A firm that rents serving machines to restaurants needs a robot waiter: a person-like figure that follows a magnetic strip glued to the floor, brings dishes to a table, waits until the guest releases it and drives back to the kitchen. Waiting staff are short, and guests like to be served by a figure.

Rented units are pushed, knocked by chairs, wiped down daily and moved between sites by van. The firm's fitter must be able to change a worn tyre or a failed drive in a back room without stripping the outer body. Floors are level tile, often wet and sometimes greasy. Children and guests walk in front of the robot, so it must stop before it reaches them.

The maker builds 300 a year and aims at a works cost of 2,500 euros. It has a general workshop for metal, plastics and electronics assembly. Local suppliers cast, mould, machine, form, print, weld, coat and wind springs.

| Item | Target or limit |
|---|---|
| Payload | 10 kg in daily use; 15 kg at most, all of it on the upper tray if staff load it so |
| Trays carried | one 500 x 350 mm, one 460 x 325 mm |
| Upper tray rim | at most 1,150 mm above the floor |
| Outside size with trays | 620 wide, 900 long, 1,650 mm high at most |
| Mass, empty | 40 kg |
| Travel speed | 0.6 m/s |
| Emergency stop, fully loaded | within 0.3 m |
| Stability, fully loaded | no tipping at 10 degrees in any direction (EN 60335-1) |
| Running time | 12 h a charge at a mean 36 W, on the firm's 24 V chargers |
| Floor strip | 50 x 1.2 mm |

## Design

## A load held out in front of a narrow base

A figure that serves holds its trays before its chest, so the payload hangs ahead of the wheels. Tipping decides the layout. All positions are in mm ahead of the mast, which is the body's axis.

I estimate 45.9 kg empty, centred 9 ahead. With 15 kg on the upper tray at 365, the centre of mass lies at (45.9 x 9 + 15 x 365) / 60.9 = 97 ahead and about 555 high. The foremost castors stand at 231 and can swivel back by their 10 trail, so the front support is at 221. The plain tipping angle is atan((221 - 97) / 555) = 12.6 degrees. The drive springs push the body up and take some of that away.

| Choice | Taken | Rejected | Why it loses |
|---|---|---|---|
| Large tray | 500 side across the body | 500 side lengthwise | Its front reaches 690; with 250 behind the mast that is 940 long, over the limit |
| Castors | six, two of them in the nose | four at the corners (front pair at 146) | atan((136 - 97) / 555) = 4 degrees |
| Ballast | 8.2 kg of steel at the back | none | Centre of mass moves to 136 ahead, 631 high: 7.7 degrees |
| Drive wheels | sprung | rigid | With six castors on the floor, an uneven tile can lift a tyre |
| Outer body | formed ABS halves | injection moulding | Tools over a metre tall, paid for by 300 sets a year |

The tray's rear edge stands about 20 mm off the chest, which keeps the load close. The ballast and the battery sit against the back of the skirt. The ballast costs mass, and the buyer must be asked about that: without it the tilt target is out of reach on the present nose.

The height limit allows a small adult. The upper tray's rim is at 1,045 and the crown of the head at 1,489.

## Keeping two tyres gripping on wet tile

Two 150 mm wheels, 340 apart, drive and steer. Each gearmotor hangs in a bracket that pivots 95 behind the axle. A spring of 13.6 N/mm, squeezed 11 mm, gives 149 N at a lever of 45. That is 149 x 45 / 95 = 71 N at the tyre, or about 95 N with the unit's own weight.

The pivot is only 46 above the floor, so braking adds 46 / 95 = 0.48 of its own force to the tyre load. A loaded stop at 1 m/s2 takes 61 N and needs a friction of 61 / (190 + 0.48 x 61) = 0.28. Wet tile gives about 0.3, a guess with only 7% in hand, so the grip of these tyres must be measured before release.

Pulling away relieves the tyres by the same share, so on wet tile they pull about 50 N. That is 50 x 0.075 / 2 = 1.9 N m a wheel. A 60 W motor with a 30:1 planetary head gives 0.19 x 30 x 0.75 = 4.3 N m, so grip sets the limit and not the motor. At 3,000 rpm the wheel turns at 100 rpm, which is 0.79 m/s; the controller holds it to 0.6.

## From the tray to the floor

The plastic skin carries none of the payload. The rack bolts to steel tubes inside the arms, these plug into a bar on the mast, and the mast stands on a channel-shaped deck.

- **Arm tube, 25 x 2:** payload and rack weigh 194 N, shared by two arms at 0.366 m, so 35 N m each. 35,000 / 770 mm3 = 45 MPa.
- **Mast, 30 x 30 x 2:** about 79 N m with the arms' weight. 79,000 / 1,865 mm3 = 42 MPa.
- **Top deck, 5 mm with 32 mm flanges:** about 50 MPa, an estimate still to be tested.

Fixed arms need no motors or bearings, which suits both the cost aim and hard use.

If the robot pitches forward, a skid 5 mm above the floor in the nose catches it. I allow 750 N for this, about 1.25 times the loaded weight, which passes through the front strap into two steel brackets.

## Making 300 figures a year

| Pieces | Material | Process and what it asks |
|---|---|---|
| Lower, middle and top decks; cradle | aluminium 5052-H32, 8 / 3 / 5 / 4 mm | laser, bent where needed; threads only in the 8 mm plate, clinch nuts elsewhere |
| Ballast plates, battery seat | mild steel S235, 20 mm | laser, drilled or tapped |
| Swing brackets, battery tray, strap and its brackets | mild steel S235 | laser, bent or rolled, powder-coated |
| Mast, shoulder bar, arm cores | mild steel S235 tube | sawn or bent, welded |
| Pillars, pivot blocks | aluminium 6061-T6 | turned, milled |
| Hubs, pins, spring posts | free-cutting steel | turned, zinc-plated |
| Rack frames, ring, rails, uprights, boxes | stainless steel 304 | laser, bent, polished; rack welded |
| Body and arm halves | ABS, 4 and 2.5 mm | vacuum-formed; 1.6 degrees of draft, seam at the widest line |
| Head | PA6, 3 mm | rotomoulded in one hollow piece |
| Visor | acrylic, 2 mm | laser, draped hot |
| Bushes; skid | phosphor bronze; acetal | turned |

Wheels, castors, gearmotors, drivers, battery, trays, screen and sensors are bought.

## Seeing people and stopping without losing the soup

An infrared scanner looks over the front strap, one ultrasonic sensor looks out of the skirt, and two more hang under the upper tray. The scanner and the rack sensors slow the robot 1 m ahead of the trays, and any of the four stops it at 0.6 m. Normal braking is 0.5 m/s2. From 0.6 m/s that takes 0.36 m, plus 0.12 m for 0.2 s of response. That makes 0.48 m, which leaves 0.12 m of the 0.6 m.

The emergency stop drops the drive relay and two brake relays, which close the motor windings through 18 ohm resistors. I estimate 1 m/s2 at first and 0.26 m to rest. Shorting the windings directly would brake harder and throw the dishes.

A 24 V, 20 Ah pack holds 480 Wh; 480 / 36 W = 13.3 h.

## Leads that part where the robot parts

One loom climbs the mast in cable ties to screen, switches and head. The arm leads run beside the arm tubes and have slim inline plugs, so arms and rack come off. Each motor lead has about 180 mm of slack, and the eye lead keeps a loop in the head. The main board has a socket for each circuit that ends there, and it faces the rear hatch.

## Building it, and changing a tyre

The base is built up from the lower deck: castors, ballast, pillars, electrics, top deck and mast. It is wired and tried on a stand. The cemented body then drops over the mast, and the drive units go in from below. Arms, screen, head, rack and front strap follow, and the battery goes in through the hatch before the trays are laid in.

To change a tyre, the fitter takes out the battery and puts the robot on a stand 200 mm high. It still weighs about 41 kg, too much for one man, so a lifting aid must be chosen. He undoes one post screw and four block screws from below, lets the unit down on its leads and unplugs it. The body stays on.

## Check against the brief

| Target | Verdict |
|---|---|
| Payload 10 / 15 kg | at rest and evenly shared, the steel tubes bear 45 MPa of S235's 235; braking, a leaning guest and fatigue at the welds must be worked out, then tested |
| Both trays | met as drawn: the upper's 326 x 476 pan sits inside rails of 328 x 478, the lower's 301 x 436 in a ring of 303 x 438 |
| Upper rim 1,150 | met: 1,045 |
| 620 x 900 x 1,650 | met: about 549 x 790 x 1,489 |
| Mass 40 kg | missed: about 46 kg; the ballast is 8.2 kg of it. Can the buyer accept that? |
| 0.6 m/s | to be tested; the gearing allows 0.79 |
| Stop within 0.3 m | to be tested; estimate 0.26 m |
| 10 degrees, fully loaded | missed: about 10.1 over a front corner with the load centred, less if it stands forward or aside; the front castors must stand further forward and wider apart on a longer, wider nose, which may spare ballast. How far must be worked out for an uneven load, a leaning guest and a dead stop |
| 12 h at 36 W, 24 V | to be tested; 13.3 h by capacity, but only 12 once the pack has lost a tenth, so its size or date of exchange must be settled. Do the firm's chargers suit LiFePO4? |
| Strip 50 x 1.2 | to be tested: the skid clears it by 3.8 mm, but from rest against its edge, loaded castors may stick, so plastic ramps 15 mm wide must be glued along its edges where they cross. The bare step asks a push of 0.36 of a castor's load, the ramp 1.2 / 15 = 0.08 |
| Stops before people | to be tested: a stop from full speed takes 0.48 m of the 0.6 m. Whoever walks toward it or steps in closer can still be hit, so a lower speed near guests must be worked out |
| Drive change with the body on | to be tested; the unit comes out from below |
| 2,500 euros | not costed; fixed arms, formed shells, laser-cut sheet and bought castors serve it, but parts and labour must be priced before release |
| Guest's release | to be tested: a touch-free button on the rack's right side feeds the main board |
| Pushes, chairs, wiping, van | not shown: blows to the skirt, water at the hatch's vents and lashing in the van must be worked out and tested |

Weak spots, all still open:

- With 15 kg on top, the rear castors begin to lift at about 6.8 degrees, at 1 m/s2 of braking, or with about 124 N on the tray's front edge. A dead stop from full speed can still throw the robot. The longer nose must cure this too.
- On greasy tile the tyres slip above about 0.7 m/s2. The emergency stop asks for 1 at first, so its length there must be worked out, and tyres with more grip found if it passes 0.3 m.
- The 40 mm castors cannot cross door sills. Has the buyer any on the routes?
- There is no holding brake, so it parks on the level. A way to hold it on a van's ramp is still needed.
- Nothing senses contact or looks back, so it never reverses. That need is missed: soft contact edges ahead of both trays and on the strap must trip the stop circuit. What carries them clear of the sensors' view, and how their wires pass the arms' plugs, must be worked out. From full speed it still runs on for about 0.26 m, so the force of that push must be measured.
- The strap brackets are 6 mm thick. At 5 mm they would reach about 205 MPa in a forward pitch, close to the steel's yield; 6 mm gives about 205 x 25 / 36 = 142 MPa at the present lever. At the outer screw hole the lever is 48 and only 13.5 of the 18 mm width is left, so each bracket's 375 N gives 375 x 48 / (13.5 x 36 / 6) = 222 MPa there, close to yield again. The feet must be wider: 26 mm gives 375 x 48 / (21.5 x 36 / 6) = 140 MPa. The new lever must still be worked out when they are refitted to the longer nose's deck.

The longer nose, the contact edges, the strip's ramps and the wider feet of the strap brackets are not in the model that follows. Until they are in it, and they, the 0.6 m stop distance and the strap brackets are tested, it should not be released.

design.py (build123d, millimetres) builds the pieces and their assembly, and ends with product, the parts list, where each made piece names the folder of its shop programs. Its other words: bodies: what moves as one, the first standing still; joins: how the copies of a body hold; joints: a tree, each at 0 in the pose drawn; stops: copies that meet at the end of a range; couples: gears, screws, belts and cables; rolls: how it runs on the floor; springs: their two ends; cables: drawn only; order: each copy with the way it comes from, and how far; show: about six seconds of the product at work; along: threaded on before the wire is fixed; carries: the load of its use; yearly: how many are made in a year; spec: the ratings, loads, sizes and flows of such a product; drives: what moves each axis; tools: tool points with their payload. Part 1 of 4:

FILE: design.py
"""Restaurant waiter robot that follows a magnetic floor strip. +x is forward, +y its left, the origin lies on the floor under the mast."""
import math
from bisect import bisect
from collections import namedtuple
from functools import cache
from itertools import accumulate

from build123d import *

SIDES = (1, -1)

# ---------------------------------------------------------------- skin
FLOOR_GAP, NECK_TOP, HEAD_FOOT = 20, 1270, 1249
BODY_WALL, HEAD_WALL, ARM_WALL, CEMENT = 4, 3, 2.5, 0.15
DRAFT = math.tan(math.radians(1.6))
# Rows: height, front, back, half width, fullness in front and behind (2 is an ellipse). The end rows are the tools' run-out.
BODY_ROWS = [(-25, 228, 205, 211, 2.4, 2.2), (12, 233, 210, 216, 2.4, 2.2), (70, 233, 210, 216, 2.4, 2.2), (85, 241, 218, 224, 2.4, 2.2),
             (95, 260, 236, 243, 2.35, 2.2), (122, 279, 255, 262, 2.28, 2.2), (185, 286, 267, 272, 2.22, 2.15), (300, 265, 260, 266, 2.17, 2.15),
             (450, 226, 228, 244, 2.15, 2.15), (600, 183, 184, 209, 2.15, 2.15), (720, 144, 150, 173, 2.15, 2.15), (800, 119, 115, 146, 2.2, 2.25),
             (875, 108, 92, 133, 2.3, 2.4), (945, 120, 98, 138, 2.5, 2.7), (1000, 152, 106, 148, 2.8, 2.9), (1060, 171, 108, 156, 3, 3),
             (1115, 149, 108, 159, 3, 3), (1165, 106, 105, 160, 3, 3), (1203, 80, 90, 159, 2.9, 3), (1223, 67, 72, 142, 2.6, 2.7),
             (1233, 59, 60, 96, 2.2, 2.2), (1240, 54, 54, 62, 2, 2), (1251, 52, 52, 52, 2, 2), (1275, 51, 51, 51, 2, 2), (1305, 46, 46, 46, 2, 2)]
HEAD_ROWS = [(1222, 60, 60, 60, 2, 2), (1246, 56, 56, 56, 2, 2), (1268, 56, 56, 56, 2, 2), (1285, 74, 60, 60, 2, 2), (1306, 96, 74, 72, 2, 2),
             (1340, 112, 95, 90, 2, 2), (1362, 117, 104, 96, 2, 2), (1392, 118, 108, 96, 2, 2), (1430, 109, 100, 89, 2, 2), (1462, 84, 75, 69, 2, 2),
             (1481, 49, 44, 41, 2, 2), (1487, 26, 24, 22, 2, 2), (1489, 6, 6, 6, 2, 2)]
MOUTH_Z, MOUTH_W, LIP = 1318, 22, 2.5
NECKLINE_Z, NECKLINE_HALF, NECKLINE_STEP, NECKLINE_TOP = 1146, 80, 5, 1228  # the square neckline of the dress
# Rows: a point (x, z) of the front or upper edge, one of the back or lower edge, thickness outward and inward from the seam, fullness.
ARM_ROWS = [(9, 1217, -3, 1217, 6, 8, 2), (20, 1215, -14, 1215, 17, 23, 2), (31, 1209, -25, 1209, 27, 38, 2.1), (48, 1186, -42, 1186, 41, 54, 2.2), (52, 1155, -46, 1155, 45, 55, 2.2),
            (49, 1105, -44, 1105, 44, 37, 2.2), (38, 1000, -42, 1000, 39, 35, 2.1), (25, 905, -42, 895, 34, 33, 2), (24, 884, -42, 862, 33, 32, 2),
            (26, 877, -51, 838, 39, 36, 2), (29, 874, -43, 803, 42, 37, 2), (33, 874, -8, 788, 42, 37, 2), (39, 876, 28, 798, 38, 36, 2),
            (52, 882, 66, 812, 35, 34, 2), (140, 919, 163, 853, 35, 34, 2), (250, 960, 268, 905, 29, 29, 2), (300, 982, 314, 933, 30, 30, 2.3),
            (346, 989, 350, 947, 32, 35, 2.8), (420, 989, 420, 948, 32, 35, 3), (446, 987, 446, 957, 25, 26, 2.7), (454, 983, 454, 964, 17, 17, 2.4), (458, 978, 458, 970, 6, 6, 2.2)]
ARM_Y, ARM_FLAT = 200, 39.5  # the inner half is cut off flat where it meets the torso
SHOULDER_X, SHOULDER_Z, SHOULDER_HOLE = -1, 1150, 40  # behind the arms
NOSE_HALF, NOSE_TOP = 101, 79  # the notch in the bottom band that the front strap closes
# Strips cemented behind the seams line the halves up and lap them
SEAM_W, SEAM_T = 24, 2  # its middle line has corners (y, z, radius)
SEAM_LINE = [(210.3, 24, 0), (210, 75, 22), (220.2, 91, 28), (238.8, 98, 25), (253.9, 114, 53), (267.3, 163, 229), (265, 236, 1454), (257.2, 341, 1013),
             (231.1, 491, 1520), (183.8, 674, 1848), (142.4, 787, 353), (125.7, 862, 195), (128.3, 906, 727), (132.9, 954, 313), (150.3, 1036, 709), (153.5, 1120, 0)]
SPLICE_L, SPLICE_T, SPLICE_R, SPLICE_ARC = 50, 1.5, 26, 44
SPLICES = [(30.8, 970, -8.5), (-39.2, 975, 180), (170.3, 927.2, 110), (157.6, 853.9, -65.5)]  # on an arm's seam: x, z, and the way that the crown faces

# The back: screen, switches, hatch, loudspeaker and charge socket
CONSOLE = Plane((-94, 0, 1095), (0, -1, 0), (-1, 0, 0))
WAIST_Z = 875
SCREEN, SCREEN_GLASS, SCREEN_CUT, SCREEN_SCREWS = (196, 150), (162, 122), (176, 136), (186, 110)
STOP_AT, STOP_D, POWER_AT, POWER_D = (42, -112), 22, (-42, -112), 19
HATCH_TILT = 4.5
HATCH_FACE = Plane((-237, 0, 266), (0, -1, 0), (-math.cos(math.radians(HATCH_TILT)), 0, math.sin(math.radians(HATCH_TILT))))
HATCH, HATCH_T, HATCH_CUT, HATCH_SCREWS = (206, 210), 3, (176, 180), (190, 150)
SPEAKER_AT, SPEAKER_SCREWS, SOUND_D, SOUND_PITCH = (0, 158), 53, 4, 9
CHARGE_AT, CHARGE_D = (60, 125), 16
SONAR_Z, SONAR_D, SONAR_NUT_GAP, SONAR_DIP, SONAR_BEZEL = 690, 18, 0.3, 17, 9  # it looks out below the lower tray for chairs, children and legs
CUT_R, INSERT_D = 8, 4  # every screw in plastic goes into a heat-set insert
NECK_SCREW_Z, NECK_SCREW_ANGLES, NECK_SEAT = 1256, (75, 180, -75), HEAD_WALL + 0.2  # under the scarf; the head bears on the inserts

# Face
EYE_X, EYE_Z, EYE_BAY, BAY_R = 58, 1395, 74, 6  # the bay behind the visor
EYE_BOARD, EYE_SCREWS, EYE_SPACER, EYE_HOLE, BOARD_T, BOARD_R = (156, 62), (26, 48), 6, 18, 1.6, 3
VISOR_R, VISOR_T, VISOR_LEAN = 96.3, 2, 6
VISOR_AXIS = Plane((36, 0, 1347), (math.cos(math.radians(VISOR_LEAN)), 0, math.sin(math.radians(VISOR_LEAN))),
                   (-math.sin(math.radians(VISOR_LEAN)), 0, math.cos(math.radians(VISOR_LEAN))))
VISOR_SIDE = [(115, -6, 0), (-76, 0, 22), (-68, 45, 22), (32, 87, 150), (115, 101, 0)]  # corners from the side, with their radii
VISOR_SCREW_Z = (1364, 1386)

# ---------------------------------------------------------------- base
WHEEL_D, WHEEL_W, TRACK, RATIO = 150, 35, 340, 30
AXLE_X, AXLE_Z = 40, WHEEL_D / 2  # between the centres of mass of the empty and the loaded robot
DECK_Z, DECK_T, MIDDLE_T, TOP_T = 64, 8, 3, 5
PILLAR_D, LOWER_PILLAR, UPPER_PILLAR, PILLAR_STUD, PILLAR_THREAD, TOMMY_Z, TOMMY_D = 16, 97, 190, 16, 18, 25, 5
EDGE, LEAD_IN = 0.5, 0.4  # chamfers on ends and in bores
DECK_TOP = DECK_Z + DECK_T
MIDDLE_Z = DECK_TOP + LOWER_PILLAR
MIDDLE_TOP = MIDDLE_Z + MIDDLE_T
TOP_Z = MIDDLE_TOP + UPPER_PILLAR
TOP_TOP = TOP_Z + TOP_T
PILLARS = [(x, s * y) for x, y in ((170, 40), (-84, 122)) for s in SIDES]
# With all 15 kg on the upper tray the centre of mass lies 97 ahead of the mast and 555 high. The castors stand as far out as band and strap allow.
# With the wheel springs acting and the castors swivelled the worst way it then stands a tilt of about 10 degrees every way, and empty 15
CASTORS = [(x, s * y) for x, y in ((231, 45), (-126, 130), (146, 134)) for s in SIDES]  # in the nose, behind, and at the front corners
CASTOR_D, CASTOR_W, CASTOR_TRAIL, CASTOR_PLATE, CASTOR_HOLES, CASTOR_PLATE_T, CASTOR_SWEEP = 40, 16, 10, 42, 32, 2.5, 33
# The counterweight to the rack: three plates and the battery's seat, 8.2 kg. Two lie under the deck and two on it; their backs follow the band
WEIGHT, WEIGHT_T, WEIGHT_X, WEIGHT_BACK_R, WEIGHT_BOLTS, WEIGHT_SCREWS = (92, 150), 20, -156, 280, 70, (54, 126)
WEIGHT_Z, SEAT_Z = (DECK_Z - 2 * WEIGHT_T, DECK_Z - WEIGHT_T, DECK_TOP), DECK_TOP + WEIGHT_T
SKID_X, SKID_D, SKID_GAP, SKID_NOSE, SKID_STUD, SKID_THREAD = 265, 12, 5, 3, 10, 8  # it clears a 1.2 mm guide strip, and catches a forward pitch
DECK_EDGE = [(-200, 35), (-190, 78), (-150, 146), (-142, 154), (-104, 154), (-88, 139), (6, 139), (6, 27), (75, 27), (75, 92), (122, 120), (122, 158),
             (162, 158), (172, 144), (196, 98), (234, 72), (254, 66)]
DECK_WINDOWS, MIDDLE_WINDOW, MIDDLE_WINDOW_X = {-58: (84, 120), 122: (50, 130)}, (44, 124), 128
MIDDLE_EDGE = [(-62, 84), (-100, 104), (-100, 140), (104, 140), (186, 50)]
# The top deck is a channel from the front pillars to the wings on the rear ones: the mast's 79 N m at full load stresses it to about 50 MPa
TOP_X, TOP_HALF, TOP_FLANGE, TOP_BEND_R, TOP_WING, TOP_RELIEF = (-110, 186), 65, 32, 7.5, (46, 276), 10
# Swing bracket and its spring. Block, bracket, gearmotor and wheel hang under the lower deck as one unit: with the robot on a stand 200 high,
# the four block screws and the post's screw let it down through the open band, and the shell stays on.
# The pivot lies low and behind the axle, so that braking presses the tyre down by half the braking force
MOTOR_FACE, CHEEK_IN, SWING_T, WEB_Z = 142, 78, 4, 26
SWING_L, PIVOT_Z, PIN_D, DROOP, BUMP = 95, 46, 10, 3.5, 7.5  # the wheel goes 6 down and 12 up
PIVOT_X = AXLE_X - SWING_L
WEB_TAIL, INNER_NOSE, CHEEK_HALF, LUG_R = -68, -34, 30, 11  # along x from the axle; round the gearhead; round the pin
PIN_PLAY, PIN_HEAD, CLIP_D, CLIP_T = 0.08, (16, 3), 8, 1
CHEEK_OUT = MOTOR_FACE + SWING_T
SWING_Y = (CHEEK_IN + CHEEK_OUT) / 2
BLOCK, BLOCK_SCREWS = (42, 55, 32), (28, 32)
BUSH_D, BUSH_L, BUSH_FLANGE, BUSH_TIGHT = 14, 15, (18, 2.2), 0.045
POST_X, POST_D, POST_ROD, POST_STUD, POST_SLOT = -10, 16, 10, 18, 16
WASHER_D, WASHER_BORE, WASHER_T = 20, 5.3, 2
# 13.6 N/mm, 149 N as fitted: 95 N under each tyre at rest, and 110 N in a loaded stop at 1 m/s2, which so needs a grip of 0.28
SPRING_D, SPRING_WIRE, SPRING_COILS, SPRING_FREE, BUFFER_D, BUFFER_L = 26, 3, 5, 45, 17, 20
SPRING_FITTED = DECK_Z - WEB_Z - SWING_T
# The web comes down on the rim of the post's washer, and up on the buffer beside its slot
DROOP_Z, BUMP_Z = (round(PIVOT_Z + (z - PIVOT_Z) / math.cos(math.radians(angle)) + (POST_X + reach - PIVOT_X) * math.tan(math.radians(angle)), 1)
                   for z, reach, angle in ((WEB_Z, WASHER_D / 2, -DROOP), (WEB_Z + SWING_T, 6.5, BUMP)))
# Gearmotor, hub and wheel, measured outward from the gearhead's face
GEAR_PILOT, GEAR_PCD, SHAFT_D, KEY_W, KEY_L = 32, 42, 12, 4, 18
HUB_AT, HUB_L, HUB_D, HUB_FLANGE, HUB_PCD, WHEEL_WEB, KEYWAY = 9, 25, 28, (60, 5), 44, 10, 7.8
# Front strap and sensors
STRAP_X, STRAP_R, STRAP_T, STRAP_ARC, STRAP_H = 168, 112, 2, 63, 54
STRAP_DIP, STRAP_DIP_ARC, STRAP_DIP_R, STRAP_WINDOW, STRAP_WINDOW_Z, STRAP_WINDOW_R = 18, 45, 14, (30, 14), 17, 2
STRAP_SCREW_ARC, STRAP_SCREW_Z, STRAP_HOLE = 55, (34, 62), 4.5
EAR_W, EAR_T, EAR_R, EAR_HOLES = 18, 6, 109.6, (24, 44)  # the steel angles that hang the strap from the lower deck and carry the skid's load
SHELF_Z, SHELF_T, SHELF_W, RANGER_X, RANGER_SCREWS = 21, 4, 80, 266, 56  # the shelf under the obstacle sensor
RANGER_FOOT, RISER_T = (10, 64, 2), 12
RANGER_Z = SHELF_Z + SHELF_T + RISER_T
SCANNER_X, SCANNER_D, SCANNER_Z, SCANNER_GAP = 257, 40, (58, 75), 3  # its whole head stands above the strap's dip, and in a notch in the deck's front edge
GUIDE_X, GUIDE_SCREWS, READER_X, READER_SCREWS, SENSOR_STANDOFF = 185, 120, 122, 72, 28
# Two steel brackets hold the back of the band, and two cleats in its front lie on the lower deck
BRACKET_SPOT, BRACKET_W, BRACKET_T, BRACKET_HOLES, BRACKET_SLOT, BAND_SCREW_Z = 0.33, 20, 3, (17, 30), (9, 5.5), 45
CLEAT_SPOT, CLEAT_W, CLEAT_T, CLEAT_LEG, CLEAT_FOOT, CLEAT_HOLE, CLEAT_INSERT_D, CLEAT_CEMENT = 0.37, 24, 5, 44, 36, 26, 5, 0.5
# Electrics. The battery stands on the counterweight just inside the hatch, with its plugs and buckle on top; it lifts out
# without a tool, and lays open the rail and the main board
BATTERY, BATTERY_X, BATTERY_PLAY, PACK_SOCKETS = (120, 150, 160), -168, 3, (20, 64, 7)
PACK_X = BATTERY_X + 40
WELL_T, WELL_H, WELL_SLOT, WELL_SLOT_Z, WEBBING = 1.2, 30, (28, 4), 18, (25, 1.2)  # the battery's tray and lashing strap
PAD, PAD_T, PAD_SQUEEZE, PAD_PITCH = (30, 104), 8, 2, 80
RAIL_X, RAIL_L, RAIL_SCREWS = -20, 180, 164
FUSE_Y, BREAKER_Y, PLUS_Y, RELAY_Y, MINUS_Y, BRAKE_Y = -44, -25, -5, 20, 45, 66
DRIVER_AT, DRIVER_SCREWS = (48, 107), 86
# Two braking resistors for each motor, in the 25 W case of MIL-PRF-18546 (RE70); the middle deck cools them
RESISTOR_X, RESISTOR_Y, RESISTOR, RESISTOR_FOOT = (-59, -29), 120, (14, 27, 14), (27.4, 2)
RESISTOR_SCREWS, RESISTOR_HOLE, RESISTOR_LUGS = (19.8, 18.3), 3.2, (2, 49)
PANEL_X, PANEL_T, PANEL_W, PANEL_H, PANEL_FOOT, PANEL_SCREWS, PANEL_WINDOW = 66, 3, 130, 180, 34, (22, 100), (84, 64)
BOARD_Z, MAIN_BOARD, BOARD_SCREWS, BOARD_STANDOFF = 288, (120, 124), (110, 114), 10
BOARD_FACE = Plane((PANEL_X + PANEL_T - BOARD_STANDOFF, 0, BOARD_Z), (0, 0, 1), (-1, 0, 0))
# Sockets on the main board, upward and to the left of its middle
SOCKETS = {"power": (-50, -36), "guide": (-52, -15), "reader": (-52, 3), "ranger": (-52, 20), "relay": (-52, 36), "sonar": (52, 0), "rack": (52, -20),
           "left driver": (-30, 54), "screen": (-6, 54), "eyes": (14, 54), "voice": (34, 54),
           "right driver": (-30, -54), "button": (-7, -54), "stop": (12, -54), "battery": (30, -54)}
GROMMET_HOLE, GROMMET_BORE = 24, 18
DECK_GROMMETS, MIDDLE_GROMMETS = [(208, 0)], [(37, 45), (37, -45), (37, 0)]
VOICE_X, VOICE_SCREWS = 135, 66
# Mast and arm cores
TUBE, TUBE_WALL, TUBE_R, FOOT, FOOT_T, FOOT_SCREWS = 30, 2, 3, 100, 8, 80
BAR_TUBE, BAR_WALL, BAR_R, BAR_L, BAR_BOLTS = 35, 4, 6, 200, (45, 75)
MAST_L = SHOULDER_Z - BAR_TUBE / 2 - TOP_TOP - FOOT_T
CORE_D, CORE_WALL, CORE_R, CORE_START, ELBOW_Z, WRIST_X, HAND_Z, CORE_END = 25, 2, 40, 105, 822, 318, 968, 433
SPIGOT, SPIGOT_R, SPIGOT_L, SPIGOT_LEAD_IN, SPIGOT_THREAD, SPIGOT_PILOT = 25, 1.5, 72, 1, 14, (20.7, 15)
RUBBER_T, RUBBER_SLIT, COLLAR_Y, COLLAR_SQUEEZE, RIB, RIB_AT, RIB_Z = 8, 8, 152, 0.4, (83, 73), (1.2, 3), 1060
TIE_Z = (520, 720, 900)
# Each arm's lead has a plug at either end, which passes the rubber slits, the hand's hole and, on the right, the rack's grommet
PLUG_D, PLUG_L, PLUG_RISE, MAST_PLUG, BOX_PLUG_X = 6.5, 38, 6, (5, 1050), 341

# ---------------------------------------------------------------- rack
RACK_X, RACK_HALF, RACK_T = 372, 240, 1.5
UPPER_TRAY, UPPER_X, UPPER_Z, TRAY_T, TRAY_RIM, TRAY_BEAD = (350, 500, 45), 365, 1000, 0.6, 12, 3
TRAY_R = 42
TRAY_RAIL_T, TRAY_RAIL_HOOK = 2, 50  # a rail on each frame hooks round two corners of the upper tray, 1 under its rim
LOWER_TRAY, LOWER_X, RING_T, RING_HALF, RING_FLANGE = (325, 460, 20), 358, 1.5, 168, 12  # the flanged ring under the lower tray's rim
FRAME_FOOT, FRAME_NECK, FRAME_TOP, FOOT_HALF, NECK_HALF = 741, 968, 1039, 151, 75
LEG_FOLD, LEG_FOLD_L = 8, 210  # the legs' outer edges are folded inward
LEG_W, MULLION_W, WINDOWS, STAR_Z, STAR_PITCH, STAR_R = 29, 40, ((768, 862), (884, 950)), 757, 35, (6, 2.8)
UPRIGHT_W, UPRIGHT_T, UPRIGHT_FOOT, BOX_STANDOFF, BOX_T, BOX_H, BOX_SCREWS = 32, 0.8, 772, 25, 0.8, 69, (130, 50)
BOX_DEEP = BOX_STANDOFF - RACK_T + BOX_T
BOX_Z = (FRAME_NECK + FRAME_TOP) / 2
BOX_Y = RACK_HALF + RACK_T + BOX_DEEP
BUTTON, BUTTON_DROP, BUTTON_SCREWS, BUTTON_CUT, ROCKER_CUT = 86, 5, 60, (44, 34), (8.6, 13.6)  # screws and cut-outs
TRAY_PAD = 4  # the cradle under the upper tray and its pads
CRADLE_TOP, CRADLE_T, CRADLE_L, CRADLE_FLANGE, CRADLE_SCREWS, CRADLE_SCREW_Z, LEAD_HOLE = UPPER_Z - TRAY_PAD, 4, 260, 110, 84, 979, 8
LEAD_GROMMET = (11, 7.5)
CRADLE_Z = CRADLE_TOP - CRADLE_T
BOSS_X, BOSS_D, BOSS_L, BOSS_THREAD = (356, 416), 12, 45, 12
HAND_HOLE = (RACK_X, 980)
# Two ultrasonic sensors under the cradle's front bar: 0.6 m ahead of the trays they cover 1010 across and 610 to 1360 high
RACK_SONAR, RACK_SONAR_Y, RACK_SONAR_SCREWS, RACK_SONAR_THREAD, RACK_SONAR_EYES = (20, 56, 12), 135, 46, 6, (10, 22)
RACK_SONAR_X = UPPER_X + (CRADLE_L - RACK_SONAR[0]) / 2
CLINCH = {3: (4.2, 6.3, 1.5), 4: (5.4, 7.9, 2), 5: (6.4, 8.7, 2)}  # self-clinching nuts: hole, diameter, height
STANDOFF_D = {3: 4.2, 4: 7.1}  # self-clinching standoffs
UP, DOWN, AHEAD, BEHIND = (0, 0, 1), (0, 0, -1), (1, 0, 0), (-1, 0, 0)
ON_FLOOR = (Align.CENTER, Align.CENTER, Align.MIN)


def at(point, axis=UP, across=None):
    """The place of a copy whose z points along axis."""
    return Plane(origin=point, z_dir=axis, x_dir=across).location


def grid(width, height, x=0, y=0):
    return [(x + i * width / 2, y + j * height / 2) for i in SIDES for j in SIDES]


def polar(radius, degrees, x=0, y=0):
    return x + radius * math.cos(math.radians(degrees)), y + radius * math.sin(math.radians(degrees))


# ---------------------------------------------------------------- sculpted surfaces
def faired(rows, span):
    """A curve through the rows that never overshoots them, as a function of 0..1; span measures from one row to the next."""
    steps = [span(a, b) for a, b in zip(rows, rows[1:])]
    marks = [0, *accumulate(steps)]
    rates = [[(v - u) / h for u, v in zip(a, b)] for a, b, h in zip(rows, rows[1:], steps)]
    slopes = [rates[0], *([3 * (g + h) / ((g + 2 * h) / p + (2 * g + h) / q) if p * q > 0 else 0 for p, q in zip(a, b)]
                          for a, b, g, h in zip(rates, rates[1:], steps, steps[1:])), rates[-1]]

    def row(share):
        k = min(max(bisect(marks, share * marks[-1]) - 1, 0), len(steps) - 1)
        h = steps[k]
        t = (share * marks[-1] - marks[k]) / h
        return [(1 + 2 * t) * (1 - t) ** 2 * a + t * (1 - t) ** 2 * h * p + t * t * (3 - 2 * t) * b + t * t * (t - 1) * h * q
                for a, b, p, q in zip(rows[k], rows[k + 1], slopes[k], slopes[k + 1])]
    return row


def rise(a, b):
    return math.hypot(b[0] - a[0], max(abs(v - u) for u, v in zip(a[1:4], b[1:4])))


body_row, head_row = faired(BODY_ROWS, rise), faired(HEAD_ROWS, rise)
arm_row = faired(ARM_ROWS, lambda a, b: max(math.dist(a[:2], b[:2]), math.dist(a[2:4], b[2:4])))


def oval(u, n):
    """A point of the unit section of fullness n: u is 0 at its crown, 1 and -1 at its sides."""
    c, s = math.cos(u * math.pi / 2), math.sin(u * math.pi / 2)
    r = (abs(c) ** n + abs(s) ** n) ** (-1 / n)
    return c * r, s * r


def ease(t):
    """A smooth step from 0 at -0.5 to 1 at 0.5."""
    return (1 + math.sin(math.pi * min(max(t, -0.5), 0.5))) / 2


def body_surface(way):
    """The front (1) or back (-1) of skirt and torso."""
    def surface(s, u):
        z, front, back, half, n_front, n_back = body_row(s)
        depth, n = (front, n_front) if way > 0 else (back, n_back)
        c, w = oval(u, n)
        y = w * (half - DRAFT * depth * c)
        neckline = NECKLINE_STEP * ease((z - NECKLINE_Z) / 24) * ease((NECKLINE_HALF - abs(y)) / 40) * ease((NECKLINE_TOP - 25 - z) / 50)
        return Vector(depth * c - neckline if way > 0 else -depth * c, y, z)
    return surface


def arm_surface(way, outer):
    """The half of an arm that bulges toward way along y."""
    def surface(s, u):
        x0, z0, x1, z1, outward, inward, n = arm_row(s)
        depth, half = outward if outer else inward, Vector(x0 - x1, 0, z0 - z1) / 2
        c, w = oval(u, n)
        return Vector((x0 + x1) / 2, way * depth * c, (z0 + z1) / 2) + half * (w * (1 - 2 * DRAFT * depth * c / half.length))
    return surface


def head_surface(s, u):
    z, front, back, half, n, _ = head_row(s)
    c, w = oval(u, n)
    above = (z - MOUTH_Z - (half * w) ** 2 / 150) / 7
    lips = LIP * math.exp(-(half * w / MOUTH_W) ** 2 - above ** 2) * (3 * above ** 2 - 0.3)
    return Vector(front * c + lips if c > 0 else back * c, half * w, z)


def normal(surface, s, u):
    """The outward normal of a surface."""
    cross = lambda s, u: (surface(s, u + 0.005) - surface(s, u - 0.005)).cross(surface(s + 0.002, u) - surface(s - 0.002, u)).normalized()
    outward = surface(0.3, 0) - (surface(0.3, 1) + surface(0.3, -1)) / 2
    return cross(s, u) * math.copysign(1, cross(0.3, 0).dot(outward))


def level(surface, u, reached, low=0.0, high=1.0):
    """Where along a surface a condition on its point comes true."""
    for _ in range(30):
        low, high = (low, (low + high) / 2) if reached(surface((low + high) / 2, u)) else ((low + high) / 2, high)
    return low


def spot(surface, z, u):
    """Point and normal of an upright surface at a height."""
    s = level(surface, u, lambda p: p.Z > z)
    return surface(s, u), normal(surface, s, u)


def stations(surface, count, weight, lead):
    """Where to put count sections: closer together where the surface turns, and by lead at its two ends."""
    lines = [[surface(k / 600, u) for k in range(601)] for u in (-1, 0, 1)]
    ways = [[q - p for p, q in zip(line, line[1:])] for line in lines]
    need = [max(w[k].length + weight * w[k].get_angle(w[max(k - 1, 0)]) for w in ways) for k in range(600)]
    need = [v + (lead[0] * math.exp(-k / 15) + lead[1] * math.exp((k - 599) / 15)) * sum(need) / 600 for k, v in enumerate(need)]
    need = [sum(near := need[max(k - 8, 0):k + 9]) / len(near) for k in range(600)]
    run = [0, *accumulate(need)]
    marks = [(min(bisect(run, r := run[-1] * k / (count - 1)) - 1, 599), r) for k in range(count)]
    return [(i + (r - run[i]) / need[i]) / 600 for i, r in marks]


def rings_under(surface, spots, turns, wall, ends):
    """Rings of points that lie a wall under the surface. The two end rings are flat: ends gives each one's inward way and depth."""
    rings = [[surface(s, u) - normal(surface, s, u) * wall if wall else surface(s, u) for u in turns] for s in spots]
    for k, (way, depth) in zip((0, -1), ends):
        face = surface(spots[k], 0).dot(Vector(way)) + depth
        rings[k] = [p + Vector(way) * (face - p.dot(Vector(way))) for p in rings[k]]
    return rings


def half_loft(surface, pull, spots, points, wall, ends, run_out=0):
    """The solid under half a skin. The room inside reaches 1 past the seam, and a forming tool by run_out more."""
    frame = Plane(Vector(pull) * (-1 - run_out if wall else CEMENT / 2), pull, UP)
    wires = []
    for ring in rings_under(surface, spots, [2 * k / points - 1 for k in range(points + 1)], wall, ends):
        ring = [frame.to_local_coords(p) for p in ring]
        chord = ring[-1] - ring[0]
        flare = Vector(0, chord.Y, chord.Z).normalized() * 2 * DRAFT
        ring[0], ring[-1] = (Vector(run_out, p.Y, p.Z) for p in (ring[0], ring[-1]))
        ways = [(Vector(1, 0, 0) + flare / 2) * (ring[1] - ring[0]).length, (Vector(-1, 0, 0) + flare / 2) * (ring[-1] - ring[-2]).length]
        arch = Edge.make_spline(ring, ways, parameters=list(range(points + 1)), scale=False)
        if run_out:
            first, last = ring[0] - (Vector(1, 0, 0) + flare) * run_out, ring[-1] - (Vector(1, 0, 0) - flare) * run_out
            wires.append(Wire([Edge.make_line(first, ring[0]), arch, Edge.make_line(ring[-1], last), Edge.make_line(last, first)]))
        else:
            wires.append(Wire([arch, Edge.make_line(ring[-1], ring[0])]))
    return Solid.make_loft(wires).transform_shape(frame.reverse_transform)


def body_skin(way, wall=0, run_out=0):
    surface = body_surface(way)
    solid = half_loft(surface, (way, 0, 0), stations(surface, 80 if way > 0 else 76, 3, (1, 3)), 16, wall, ((UP, 0), (DOWN, 0)), run_out)
    if way < 0:
        solid = solid.split(HATCH_FACE.offset(-wall), Keep.BOTTOM)
        solid = solid.cut(Solid.make_box(50, 400, 400, Plane((CONSOLE.origin.X + wall - 50, -200, WAIST_Z)))).solid()
    return solid


def arm_skin(way, outer, wall=0, run_out=0):
    surface = arm_surface(way, outer)
    return half_loft(surface, (0, way, 0), stations(surface, 62, 1.2, (3, 4)), 12, wall, ((DOWN, wall), (BEHIND, wall)), run_out)


def head_skin(wall=0):
    """The head with the bay for the eyes. It is lofted a quarter turn round, where its seam closes exactly."""
    rings = rings_under(head_surface, stations(head_surface, 50, 0.7, (3, 3)), [2 + k / 9 for k in range(36)], wall, ((UP, 0), (DOWN, wall)))
    wires = [Wire(Edge.make_spline([Vector(-p.Y, p.X, p.Z) for p in ring], periodic=True, parameters=list(range(37)))) for ring in rings]
    half = EYE_BAY / 2 + wall
    bay = Face(Wire.make_polygon([(EYE_X + x, -120, EYE_Z + z) for x, z in ((-wall, -half), (80, -half - 3), (80, half + 3), (-wall, half))]))
    bay = bay.fillet_2d(4 + wall, bay.vertices().sort_by(Axis.X)[:2])
    solid = Solid.make_loft(wires).rotate(Axis.Z, -90).cut(Solid.extrude(bay, (0, 240, 0))).solid()
    rim = [e for e in solid.edges().filter_by(GeomType.BSPLINE) if e.center().X > EYE_X / 2 and abs(e.center().Z - EYE_Z) < EYE_BAY]
    return solid.fillet(BAY_R - wall, rim)


def seat(surface, z, u):
    """The place of a level screw on an upright surface."""
    point, way = spot(surface, z, u)
    return Plane(point, UP, (way.X, way.Y, 0))


BAND_SEATS = [seat(body_surface(-1), BAND_SCREW_Z, s * BRACKET_SPOT) for s in SIDES]
CLEAT_SEATS = [seat(body_surface(1), BAND_SCREW_Z, s * CLEAT_SPOT) for s in SIDES]
SONAR_POINT, SONAR_WAY = spot(body_surface(1), SONAR_Z, 0)
SONAR_FACE = Plane(SONAR_POINT, (0, 1, 0), SONAR_WAY).offset(0.05)  # on the paint
NECK_SEATS = [seat(head_surface, NECK_SCREW_Z, a / 90) for a in NECK_SCREW_ANGLES]
VISOR_SEATS = [Plane((0, s * (VISOR_R + VISOR_T), z), UP, (0, s, 0)) for s in SIDES for z in VISOR_SCREW_Z]
EYE_FACE = Plane((EYE_X, 0, EYE_Z), (0, 1, 0), AHEAD)
SOUND_HOLES = [SPEAKER_AT] + [polar(ring * SOUND_PITCH, 60 * k / ring, *SPEAKER_AT) for ring in (1, 2) for k in range(6 * ring)]
Bore = namedtuple("Bore", "plane d depth")  # a hole drilled against the plane's normal


def on(plane, point):
    return plane.shift_origin(plane.from_local_coords(point))


def body_bores(way):
    bores = [Bore(Plane((SHOULDER_X, s * (ARM_Y - ARM_FLAT), SHOULDER_Z), UP, (0, s, 0)), SHOULDER_HOLE, 10) for s in SIDES]
    bores += [Bore(p, INSERT_D, 12) for p in NECK_SEATS if p.origin.X * way > 0]
    if way > 0:
        bores.append(Bore(SONAR_FACE, SONAR_D + 0.5, 12))
    else:
        bores += [Bore(p, 5.5, 8) for p in BAND_SEATS]
        bores += [Bore(on(CONSOLE, p), INSERT_D, 8) for p in grid(*SCREEN_SCREWS)]
        bores += [Bore(on(HATCH_FACE, p), INSERT_D, 8) for p in grid(*HATCH_SCREWS)]
        bores += [Bore(on(HATCH_FACE, p), 3.4, 8) for p in grid(SPEAKER_SCREWS, SPEAKER_SCREWS, *SPEAKER_AT)]
        bores += [Bore(on(HATCH_FACE, p), SOUND_D, 8) for p in SOUND_HOLES]
        bores += [Bore(on(plane, p), d + 0.5, 12) for plane, p, d in ((CONSOLE, STOP_AT, STOP_D), (CONSOLE, POWER_AT, POWER_D), (HATCH_FACE, CHARGE_AT, CHARGE_D))]
    return bores


def arm_bores(side, outer):
    bores = [Bore(Plane((x, 0, CRADLE_Z)), BOSS_D + 0.4, BOSS_L + 7) for x in BOSS_X]
    return bores + [Bore(Plane((HAND_HOLE[0], -35, HAND_HOLE[1]), UP, (0, -1, 0)), LEAD_HOLE, 20)] * (outer == (side < 0))


def head_bores():
    bores = [Bore(p, 3.2, 6) for p in NECK_SEATS] + [Bore(p.offset(-VISOR_T), INSERT_D, 8) for p in VISOR_SEATS]
    return bores + [Bore(on(EYE_FACE, p), INSERT_D, 6) for p in grid(*EYE_SCREWS)] + [Bore(EYE_FACE, EYE_HOLE, 10)]


def drills(bores):
    return [Solid.make_cylinder(b.d / 2, b.depth + 3, b.plane.offset(-b.depth)) for b in bores]


def make_body(way):
    with BuildPart() as p:
        add(body_skin(way))
        split(bisect_by=Plane.XY.offset(FLOOR_GAP))
        split(bisect_by=Plane.XY.offset(NECK_TOP), keep=Keep.BOTTOM)
        add(body_skin(way, BODY_WALL), mode=Mode.SUBTRACT)
        if way > 0:
            with BuildSketch(Plane.YZ.offset(STRAP_X)):
                RectangleRounded(2 * NOSE_HALF, 2 * NOSE_TOP, CUT_R)
            extrude(amount=STRAP_R, mode=Mode.SUBTRACT)
        else:
            for plane, size in ((CONSOLE, SCREEN_CUT), (HATCH_FACE, HATCH_CUT)):
                with BuildSketch(plane):
                    RectangleRounded(*size, CUT_R)
                extrude(amount=3 * BODY_WALL, both=True, mode=Mode.SUBTRACT)
        add(drills(body_bores(way)), mode=Mode.SUBTRACT)
    return p.part


def make_body_front():
    return make_body(1)


def make_body_back():
    return make_body(-1)


def make_arm_half(side, outer):
    way = 1 if outer else -1
    with BuildPart() as p:
        add(arm_skin(way, outer))
        if not outer:
            split(bisect_by=Plane((0, way * ARM_FLAT, 0), z_dir=(0, -way, 0)))
        add(arm_skin(way, outer, ARM_WALL), mode=Mode.SUBTRACT)
        if side < 0:
            mirror(about=Plane.XZ, mode=Mode.REPLACE)
        add(drills(arm_bores(side, outer)), mode=Mode.SUBTRACT)
    return p.part


def make_left_arm_outer():
    return make_arm_half(1, True)


def make_left_arm_inner():
    return make_arm_half(1, False)


def make_right_arm_outer():
    return make_arm_half(-1, True)


def make_right_arm_inner():
    return make_arm_half(-1, False)


def bent_line(corners, radii):
    """A line through the corners, with an arc at each of the inner ones."""
    corners = [Vector(c) for c in corners]
    last, edges = corners[0], []
    for before, corner, after, radius in zip(corners, corners[1:], corners[2:], radii):
        coming, going = (corner - before).normalized(), (after - corner).normalized()
        tangent = radius * math.tan(math.radians(coming.get_angle(going)) / 2)
        edges += [Edge.make_line(last, corner - coming * tangent), Edge.make_tangent_arc(corner - coming * tangent, coming, last := corner + going * tangent)]
    return Wire([*edges, Edge.make_line(last, corners[-1])])


def make_strip(line, width, t):
    """A strip that is bent hot along a middle line of corners (y, z, radius)."""
    path = bent_line([(0, y, z) for y, z, _ in line], [radius for _, _, radius in line[1:]])
    with BuildPart() as p:
        with BuildSketch(Plane(path @ 0, AHEAD, path % 0)):
            Rectangle(width, t)
        sweep(path=path)
    return p.part


def make_seam_strip():
    return make_strip(SEAM_LINE, SEAM_W, SEAM_T)


CLEAT_LINE = [(-CLEAT_FOOT, CLEAT_T / 2, 0), (-CLEAT_T / 2, CLEAT_T / 2, 1.5 * CLEAT_T), (-CLEAT_T / 2, -CLEAT_LEG, 0)]


def make_shell_cleat():
    with BuildPart() as p:
        add(make_strip(CLEAT_LINE, CLEAT_W, CLEAT_T))
        with Locations((0, -CLEAT_HOLE)):
            Hole(CLEAT_INSERT_D / 2)
    return p.part


def make_arm_splice():
    with BuildPart() as p:
        with BuildSketch(Plane.XZ.rotated((0, 0, -SPLICE_ARC / 2))):
            with Locations((SPLICE_R - SPLICE_T / 2, 0)):
                Rectangle(SPLICE_T, SPLICE_L)
        revolve(axis=Axis.Z, revolution_arc=SPLICE_ARC)
    return p.part


def make_head():
    with BuildPart() as p:
        add(head_skin())
        split(bisect_by=Plane.XY.offset(HEAD_FOOT))
        add(head_skin(HEAD_WALL), mode=Mode.SUBTRACT)
        add(drills(head_bores()), mode=Mode.SUBTRACT)
    return p.part


def visor_side():
    """The visor as seen from the side, in the plane of its leaning axis."""
    with BuildSketch() as s:
        Polygon(*[c[:2] for c in reversed(VISOR_SIDE)], align=None)
        for x, z, radius in VISOR_SIDE[1:-1]:
            fillet(s.vertices().sort_by_distance((x, z, 0))[0], radius)
        with Locations([((q := VISOR_AXIS.to_local_coords(p.origin)).X, q.Z) for p in VISOR_SEATS[:2]]):
            Circle(1.6, mode=Mode.SUBTRACT)
    return s.sketch


def make_visor():
    with BuildPart() as p:
        with BuildSketch(Plane.XY.offset(-20)):
            for radius, mode in ((VISOR_R + VISOR_T, Mode.ADD), (VISOR_R, Mode.SUBTRACT)):
                with Locations((-100, 0)):
                    SlotCenterToCenter(200, 2 * radius, mode=mode)
        extrude(amount=140)
        extrude(Plane.XZ * visor_side(), amount=120, both=True, mode=Mode.INTERSECT)
    return p.part


# ---------------------------------------------------------------- sheet metal
# A blank lies on z = 0. A bend's flange lies to the left of its line; taps (x, y, thread) and reams (x, y, d: drilled or reamed) are made after bending.
Blank = namedtuple("Blank", "flat t base bends taps reams", defaults=((0, 0), (), (), ()))
Bend = namedtuple("Bend", "start end angle radius")


def k_factor(t, radius):
    return 0.38 if radius <= t else 0.43 if radius <= 3 * t else 0.5


def allowance(t, radius, angle=90):
    return math.radians(abs(angle)) * (radius + t * k_factor(t, radius))


def laid_out(face, height, t, radius=None):
    """Where a point of a flange lies in the flat, if the flange's outside stands at face and the point height beyond the outside of the base."""
    radius = radius or t
    return face - 2 * (t + radius) + allowance(t, radius) + height


def flange(heading, face, across, angle, t, origin=(0, 0), radius=None):
    """The bend of a flange that points toward heading, with its outside at face; the inner radius is one thickness unless given."""
    radius = radius or t
    middle = polar(face - t - radius + allowance(t, radius) / 2, heading, *origin)
    return Bend(polar(across[1], heading + 90, *middle), polar(across[0], heading + 90, *middle), angle, radius)


def panels(blank):
    """The flat faces of a blank between its bends, each with the place that the bends give it, and the bends as solids."""
    zones = []
    for b in blank.bends:
        along = (Vector(b.end) - Vector(b.start)).normalized()
        half = Vector(-along.Y, along.X) * (allowance(blank.t, b.radius, b.angle) / 2)
        zones.append((b, along, half, Vector(b.start), Vector(b.end)))
    cuts = [Face(Wire.make_polygon([p - half - along * 0.01, q - half + along * 0.01, q + half + along * 0.01, p + half - along * 0.01])) for _, along, half, p, q in zones]
    faces = list((blank.flat.cut(*cuts) if cuts else blank.flat).faces())
    find = lambda point: next(k for k, f in enumerate(faces) if f.is_inside(point))
    places, knees = {find(Vector(blank.base)): Location()}, []
    while zones:
        b, along, half, p, q = zone = next(z for z in zones if find((z[3] + z[4]) / 2 - z[2] * 1.02) in places)
        zones = [z for z in zones if z is not zone]
        parent = places[find((p + q) / 2 - half * 1.02)]
        axis = Axis(p - half + Vector(0, 0, blank.t + b.radius if b.angle > 0 else -b.radius), along if b.angle > 0 else -along)
        edge = Face(Wire.make_polygon([p - half, q - half, q - half + Vector(0, 0, blank.t), p - half + Vector(0, 0, blank.t)]))
        knees.append(Solid.revolve(edge, abs(b.angle), axis).moved(parent))
        turn = Location(axis.position) * Location((0, 0, 0), axis.direction, abs(b.angle)) * Location(-axis.position)
        places[find((p + q) / 2 + half * 1.02)] = parent * turn * Location(half * -2)
    return [(faces[k], place) for k, place in places.items()], knees


def make_sheet(blank):
    flats, knees = panels(blank)
    with BuildPart() as p:
        add([Solid.extrude(face, (0, 0, blank.t)).moved(place) for face, place in flats] + knees)
        for x, y, d in (*blank.taps, *blank.reams):
            with Locations(next(place for face, place in flats if face.is_inside((x, y, 0))) * Pos(x, y, blank.t / 2)):
                Cylinder(d / 2, blank.t + 1, mode=Mode.SUBTRACT)
    return p.part


def mirrored(points):
    """A left edge from the back to the front, and the right one that matches it, anticlockwise."""
    return [(x, -y) for x, y in points] + points[::-1]


BRACKETS = [Plane((p.origin - p.z_dir * (BODY_WALL + 0.3)) + Vector(0, 0, DECK_Z - BRACKET_T - BAND_SCREW_Z), p.z_dir, UP) for p in BAND_SEATS]
BRACKET_SCREWS = [tuple(p.from_local_coords((-x, 0)))[:2] for p in BRACKETS for x in BRACKET_HOLES]
CLEATS = [Plane(p.origin - p.z_dir * (BODY_WALL + CLEAT_CEMENT) + Vector(0, 0, DECK_TOP - BAND_SCREW_Z), p.y_dir, UP) for p in CLEAT_SEATS]
CLEAT_SCREWS = [tuple(p.from_local_coords((0, -CLEAT_HOLE)))[:2] for p in CLEATS]
CASTOR_SCREWS = [p for c in CASTORS for p in grid(CASTOR_HOLES, CASTOR_HOLES, *c)]
BLOCK_HOLES = [p for s in SIDES for p in grid(*BLOCK_SCREWS, PIVOT_X, s * SWING_Y)]
POSTS = [(POST_X, s * SWING_Y) for s in SIDES]
SENSOR_POSTS = [(GUIDE_X, s * GUIDE_SCREWS / 2) for s in SIDES] + [(READER_X + s * READER_SCREWS / 2, 0) for s in SIDES]
EAR_SCREWS = [polar(EAR_R - reach, s * STRAP_SCREW_ARC, STRAP_X) for s in SIDES for reach in EAR_HOLES]
DRIVER_HOLES = [(DRIVER_AT[0] + i * DRIVER_SCREWS / 2, s * DRIVER_AT[1]) for s in SIDES for i in SIDES]
RESISTORS = [(x, s * RESISTOR_Y) for s in SIDES for x in RESISTOR_X]
RESISTOR_EARS = [(i * RESISTOR_SCREWS[0] / 2, i * RESISTOR_SCREWS[1] / 2) for i in SIDES]
RESISTOR_HOLES = [(x + u, y + v) for x, y in RESISTORS for u, v in RESISTOR_EARS]
RAIL_HOLES = [(RAIL_X, s * RAIL_SCREWS / 2) for s in SIDES]
PANEL_HOLES = [(PANEL_X + PANEL_SCREWS[0], s * PANEL_SCREWS[1] / 2) for s in SIDES]
WEIGHT_HOLES, WEIGHT_BOLT_HOLES = grid(*WEIGHT_SCREWS, WEIGHT_X), [(WEIGHT_X, s * WEIGHT_BOLTS / 2) for s in SIDES]
RACK_SONAR_HOLES = [(RACK_SONAR_X, s * RACK_SONAR_Y + i * RACK_SONAR_SCREWS / 2) for s in SIDES for i in SIDES]
MIDDLE_NUTS, RANGER_HOLES = DRIVER_HOLES + RAIL_HOLES + PANEL_HOLES, [(RANGER_X, s * RANGER_SCREWS / 2) for s in SIDES]
VOICE_HOLES = [(VOICE_X, s * VOICE_SCREWS / 2) for s in SIDES]


def lower_deck_blank():
    with BuildSketch() as s:
        Polygon(*mirrored(DECK_EDGE), align=None)
        with Locations((SCANNER_X, 0)):
            Circle(SCANNER_D / 2 + SCANNER_GAP, mode=Mode.SUBTRACT)
        fillet(s.vertices(), 4)
        for x, size in DECK_WINDOWS.items():
            with Locations((x, 0)):
                RectangleRounded(*size, 15, mode=Mode.SUBTRACT)
        for points, d in ((PILLARS + WEIGHT_BOLT_HOLES, 9), (DECK_GROMMETS, GROMMET_HOLE)):
            with Locations(points):
                Circle(d / 2, mode=Mode.SUBTRACT)
    taps = [(*p, 4) for p in CASTOR_SCREWS + EAR_SCREWS] + [(*p, 5) for p in BRACKET_SCREWS + BLOCK_HOLES]
    return Blank(s.sketch, DECK_T, (0, 0), (), taps, [(*p, d) for points, d in ((SENSOR_POSTS, STANDOFF_D[4]), (POSTS, 6.6), (CLEAT_SCREWS, 5.2)) for p in points])


def weight_blank(seat):
    """A plate of the counterweight. The topmost, the battery's seat, is tapped for the two bolts and for the tray."""
    bolts = [(x - WEIGHT_X, y) for x, y in WEIGHT_BOLT_HOLES]
    with BuildSketch() as s:
        Rectangle(*WEIGHT)
        with Locations((WEIGHT_BACK_R - WEIGHT[0] / 2, 0)):
            Circle(WEIGHT_BACK_R, mode=Mode.INTERSECT)
        fillet([v for v in s.vertices() if abs(v.Y) > 1], 5)
    if seat:
        return Blank(s.sketch, WEIGHT_T, taps=[(*p, 8) for p in bolts] + [(*p, 6) for p in grid(*WEIGHT_SCREWS)])
    return Blank(s.sketch, WEIGHT_T, reams=[(*p, 8.8) for p in bolts])


def strap_bracket_blank():
    """Its foot lies on the lower deck, and its leg hangs inside the strap."""
    t, holes = EAR_T, [laid_out(0, DECK_TOP + EAR_T - z, EAR_T) for z in STRAP_SCREW_Z]
    with BuildSketch() as s:
        with Locations(((max(holes) - EAR_HOLES[1]) / 2, 0)):
            RectangleRounded(max(holes) + EAR_HOLES[1] + 14, EAR_W, 3)
        with Locations([(-x, 0) for x in EAR_HOLES]):
            Circle(2.25, mode=Mode.SUBTRACT)
    return Blank(s.sketch, t, (-sum(EAR_HOLES) / 2, 0), [flange(0, 0, (-EAR_W / 2, EAR_W / 2), -90, t)], [(x, 0, 4) for x in holes])


def sensor_riser_blank():
    with BuildSketch() as s:
        RectangleRounded(*RANGER_FOOT[:2], 3)
    return Blank(s.sketch, RISER_T, reams=[(0, y, 3.4) for _, y in RANGER_HOLES])


def middle_deck_blank():
    with BuildSketch() as s:
        Polygon(*mirrored(MIDDLE_EDGE), align=None)
        fillet(s.vertices(), 10)
        with Locations((MIDDLE_WINDOW_X, 0)):
            RectangleRounded(*MIDDLE_WINDOW, 15, mode=Mode.SUBTRACT)
        for points, d in ((PILLARS, 9), (POSTS, 6.6), (MIDDLE_GROMMETS, GROMMET_HOLE)):
            with Locations(points):
                Circle(d / 2, mode=Mode.SUBTRACT)
    return Blank(s.sketch, MIDDLE_T, reams=[(*p, CLINCH[4][0]) for p in MIDDLE_NUTS] + [(*p, CLINCH[3][0]) for p in RESISTOR_HOLES])

def board_panel_blank():
    """The angle that stands the main board up toward the hatch; its foot lies ahead of it."""
    t, top, middle = PANEL_T, laid_out(0, PANEL_H, PANEL_T), -laid_out(0, BOARD_Z - MIDDLE_TOP, PANEL_T)
    with BuildSketch() as s:
        with Locations(((PANEL_FOOT - top) / 2, 0)):
            RectangleRounded(PANEL_FOOT + top, PANEL_W, 4)
        with Locations((middle, 0)):
            RectangleRounded(*PANEL_WINDOW, 15, mode=Mode.SUBTRACT)
        with Locations([(x - PANEL_X, y) for x, y in PANEL_HOLES]):
            Circle(2.25, mode=Mode.SUBTRACT)
    return Blank(s.sketch, t, (PANEL_SCREWS[0], 0), [flange(180, 0, (-PANEL_W / 2, PANEL_W / 2), 90, t)], (), [(*p, STANDOFF_D[3]) for p in grid(*BOARD_SCREWS, middle)])


def top_deck_blank():
    t, web, start = TOP_T, TOP_HALF - TOP_T - TOP_BEND_R - 1, TOP_X[0] + TOP_WING[0] + TOP_RELIEF
    middle, half = (start + TOP_X[1]) / 2, (TOP_X[1] - start) / 2
    with BuildSketch() as s:
        with Locations((sum(TOP_X) / 2, 0)):
            Rectangle(TOP_X[1] - TOP_X[0], 2 * web)
        with Locations((middle, 0)):
            RectangleRounded(2 * half, 2 * laid_out(TOP_HALF, TOP_FLANGE, t, TOP_BEND_R), 6)
        with Locations((TOP_X[0] + TOP_WING[0] / 2, 0)):
            RectangleRounded(*TOP_WING, 12)
        with Locations([(start - TOP_RELIEF / 2, i * web) for i in SIDES]):
            Circle(TOP_RELIEF / 2, mode=Mode.SUBTRACT)
    return Blank(s.sketch, t, (0, 0), [flange(90 * side, TOP_HALF, (-half, half), 90, t, (middle, 0), TOP_BEND_R) for side in SIDES], (),
                 [(*p, CLINCH[4][0]) for p in VOICE_HOLES] + [(*p, 8.8) for p in PILLARS + grid(FOOT_SCREWS, FOOT_SCREWS)])


def swing_blank(side):
    """A web under the motor, an outer cheek for the gearhead and an inner one; both run back to the pin. Its origin lies under the axle, in the web's middle."""
    t, face, tail = SWING_T, CHEEK_OUT - SWING_Y, -SWING_L - LUG_R
    arm_low, arm_high, top = (laid_out(face, z - WEB_Z, t) for z in (PIVOT_Z - LUG_R, PIVOT_Z + LUG_R, AXLE_Z + CHEEK_HALF))
    arm, relief = [(tail, arm_high), (tail, arm_low), (WEB_TAIL, arm_low)], face - 3 * t
    outer = [(CHEEK_HALF, 0), (CHEEK_HALF, top), (-CHEEK_HALF, top), (WEB_TAIL - 10, arm_high), *arm]
    inner = [(0, relief), (INNER_NOSE, relief), (INNER_NOSE, arm_high - 4), *arm]
    with BuildSketch() as s:
        Polygon(*([(x, side * y) for x, y in outer] + [(x, -side * y) for x, y in reversed(inner)])[::side], align=None)
        fillet([v for v in s.vertices() if abs(v.Y) > arm_low + 1 or v.X < WEB_TAIL - 1], 9)
        fillet(s.vertices().filter_by_position(Axis.X, WEB_TAIL, WEB_TAIL), 1)
        with Locations((0, side * (top - CHEEK_HALF))):
            Circle(GEAR_PILOT / 2 + 0.15, mode=Mode.SUBTRACT)
            with PolarLocations(GEAR_PCD / 2 + 2, 4, 45):
                Circle(2.75, mode=Mode.SUBTRACT)
        with Locations((POST_X - AXLE_X, 0)):
            SlotOverall(POST_SLOT, POST_ROD + 1, mode=Mode.SUBTRACT)
    bends = [flange(90 * i, face, sorted((-i * nose, -i * WEB_TAIL)), 90, t) for i, nose in ((-side, INNER_NOSE), (side, CHEEK_HALF))]
    return Blank(s.sketch, t, (0, 0), bends, (), [(-SWING_L, i * (arm_low + LUG_R), PIN_D) for i in SIDES])


def shell_bracket_blank():
    t, hole = BRACKET_T, laid_out(0, DECK_Z - BAND_SCREW_Z, BRACKET_T)
    with BuildSketch() as s:
        with Locations(((hole - BRACKET_HOLES[1]) / 2, 0)):
            RectangleRounded(hole + BRACKET_HOLES[1] + 20, BRACKET_W, 3)
        with Locations([(-x, 0) for x in BRACKET_HOLES]):
            SlotOverall(*BRACKET_SLOT, mode=Mode.SUBTRACT)  # set to the shell
    return Blank(s.sketch, t, (-sum(BRACKET_HOLES) / 2, 0), [flange(0, 0, (-BRACKET_W / 2, BRACKET_W / 2), -90, t)], (), [(hole, 0, CLINCH[5][0])])


WELL_Z = SEAT_Z + WEIGHT_T
WELL_FLOOR = WELL_Z + WELL_T
BATTERY_Z = WELL_FLOOR + PAD_T - PAD_SQUEEZE
WELL_FACES = [size / 2 + BATTERY_PLAY + WELL_T for size in BATTERY[:2]]


def pan_blank(halves, depth, t, corner):
    """The flat and the bends of an open box, whose walls end short of its corners."""
    spans = [h - corner for h in halves]
    with BuildSketch() as s:
        Rectangle(2 * (halves[0] - 2 * t - 0.2), 2 * (halves[1] - 2 * t - 0.2))
        Rectangle(2 * laid_out(halves[0], depth, t), 2 * spans[1])
        Rectangle(2 * spans[0], 2 * laid_out(halves[1], depth, t))
    return s.sketch, [flange(90 * k, halves[k % 2], (-spans[1 - k % 2], spans[1 - k % 2]), 90, t) for k in (1, 3, 0, 2)]


def battery_tray_blank():
    flat, bends = pan_blank(WELL_FACES, WELL_H, WELL_T, 8)
    with BuildSketch() as s:
        add(flat)
        fillet([v for v in s.vertices() if abs(v.X) > WELL_FACES[0] or abs(v.Y) > WELL_FACES[1]], 5)
        with GridLocations(0, 2 * laid_out(WELL_FACES[1], WELL_SLOT_Z, WELL_T), 1, 2):
            RectangleRounded(*WELL_SLOT, 1, mode=Mode.SUBTRACT)
        with Locations([(x - BATTERY_X, y) for x, y in WEIGHT_HOLES]):
            Circle(3.3, mode=Mode.SUBTRACT)
    return Blank(s.sketch, WELL_T, (0, 0), bends)


def battery_pad_blank():
    with BuildSketch() as s:
        RectangleRounded(*PAD, 3)
    return Blank(s.sketch, PAD_T)


def mast_foot_blank():
    with BuildSketch() as s:
        RectangleRounded(FOOT, FOOT, 10)
        Circle(5, mode=Mode.SUBTRACT)  # vents the tube
    return Blank(s.sketch, FOOT_T, (20, 0), (), [(*p, 8) for p in grid(FOOT_SCREWS, FOOT_SCREWS)])


def split_ring_blank(size, centre=(0, 0)):
    """A rubber filler that is opened at its slit and pushed over an arm core; the arm's lead runs in the slit."""
    with BuildSketch() as s:
        with Locations(centre):
            SlotOverall(*size) if size[0] > size[1] else Circle(size[0] / 2)
        Circle(CORE_D / 2, mode=Mode.SUBTRACT)
        Rectangle(size[0], RUBBER_SLIT, align=(Align.MIN, Align.CENTER), mode=Mode.SUBTRACT)
    return Blank(s.sketch, RUBBER_T, (-CORE_D / 2 - 3, 0))


def shoulder_collar_blank():
    return split_ring_blank((SHOULDER_HOLE + COLLAR_SQUEEZE,) * 2)


def arm_rib_blank():
    return split_ring_blank(RIB, (RIB_AT[0] - SHOULDER_X, RIB_AT[1]))


def hatch_blank():
    with BuildSketch() as s:
        RectangleRounded(*HATCH, 14)
        with GridLocations(*HATCH_SCREWS, 2, 2):
            Circle(1.7, mode=Mode.SUBTRACT)
        with Locations((0, -60)), GridLocations(0, 10, 1, 4):
            SlotOverall(100, 4, mode=Mode.SUBTRACT)  # vents
    return Blank(s.sketch, HATCH_T)


def shelf_blank():
    """The crescent inside the front strap; its origin is the strap's centre, and it clears the castors' sweep."""
    with BuildSketch() as s:
        Circle(STRAP_R - STRAP_T)
        with Locations((RANGER_X - STRAP_X - 14, 0)):
            Rectangle(60, SHELF_W, align=(Align.MIN, Align.CENTER), mode=Mode.INTERSECT)
        with Locations([(x - STRAP_X, y) for x, y in CASTORS[:2]]):
            Circle(CASTOR_SWEEP, mode=Mode.SUBTRACT)
        fillet(s.vertices(), 1.5)
    return Blank(s.sketch, SHELF_T, (RANGER_X - STRAP_X, 0), (), [(x - STRAP_X, y, 3) for x, y in RANGER_HOLES], [(SKID_X - STRAP_X, 0, 5)])


def leg(z):
    """The outer edge of an A-frame's leg at a height."""
    return FOOT_HALF + (NECK_HALF - FOOT_HALF) * (z - FRAME_FOOT) / (FRAME_NECK - FRAME_FOOT)
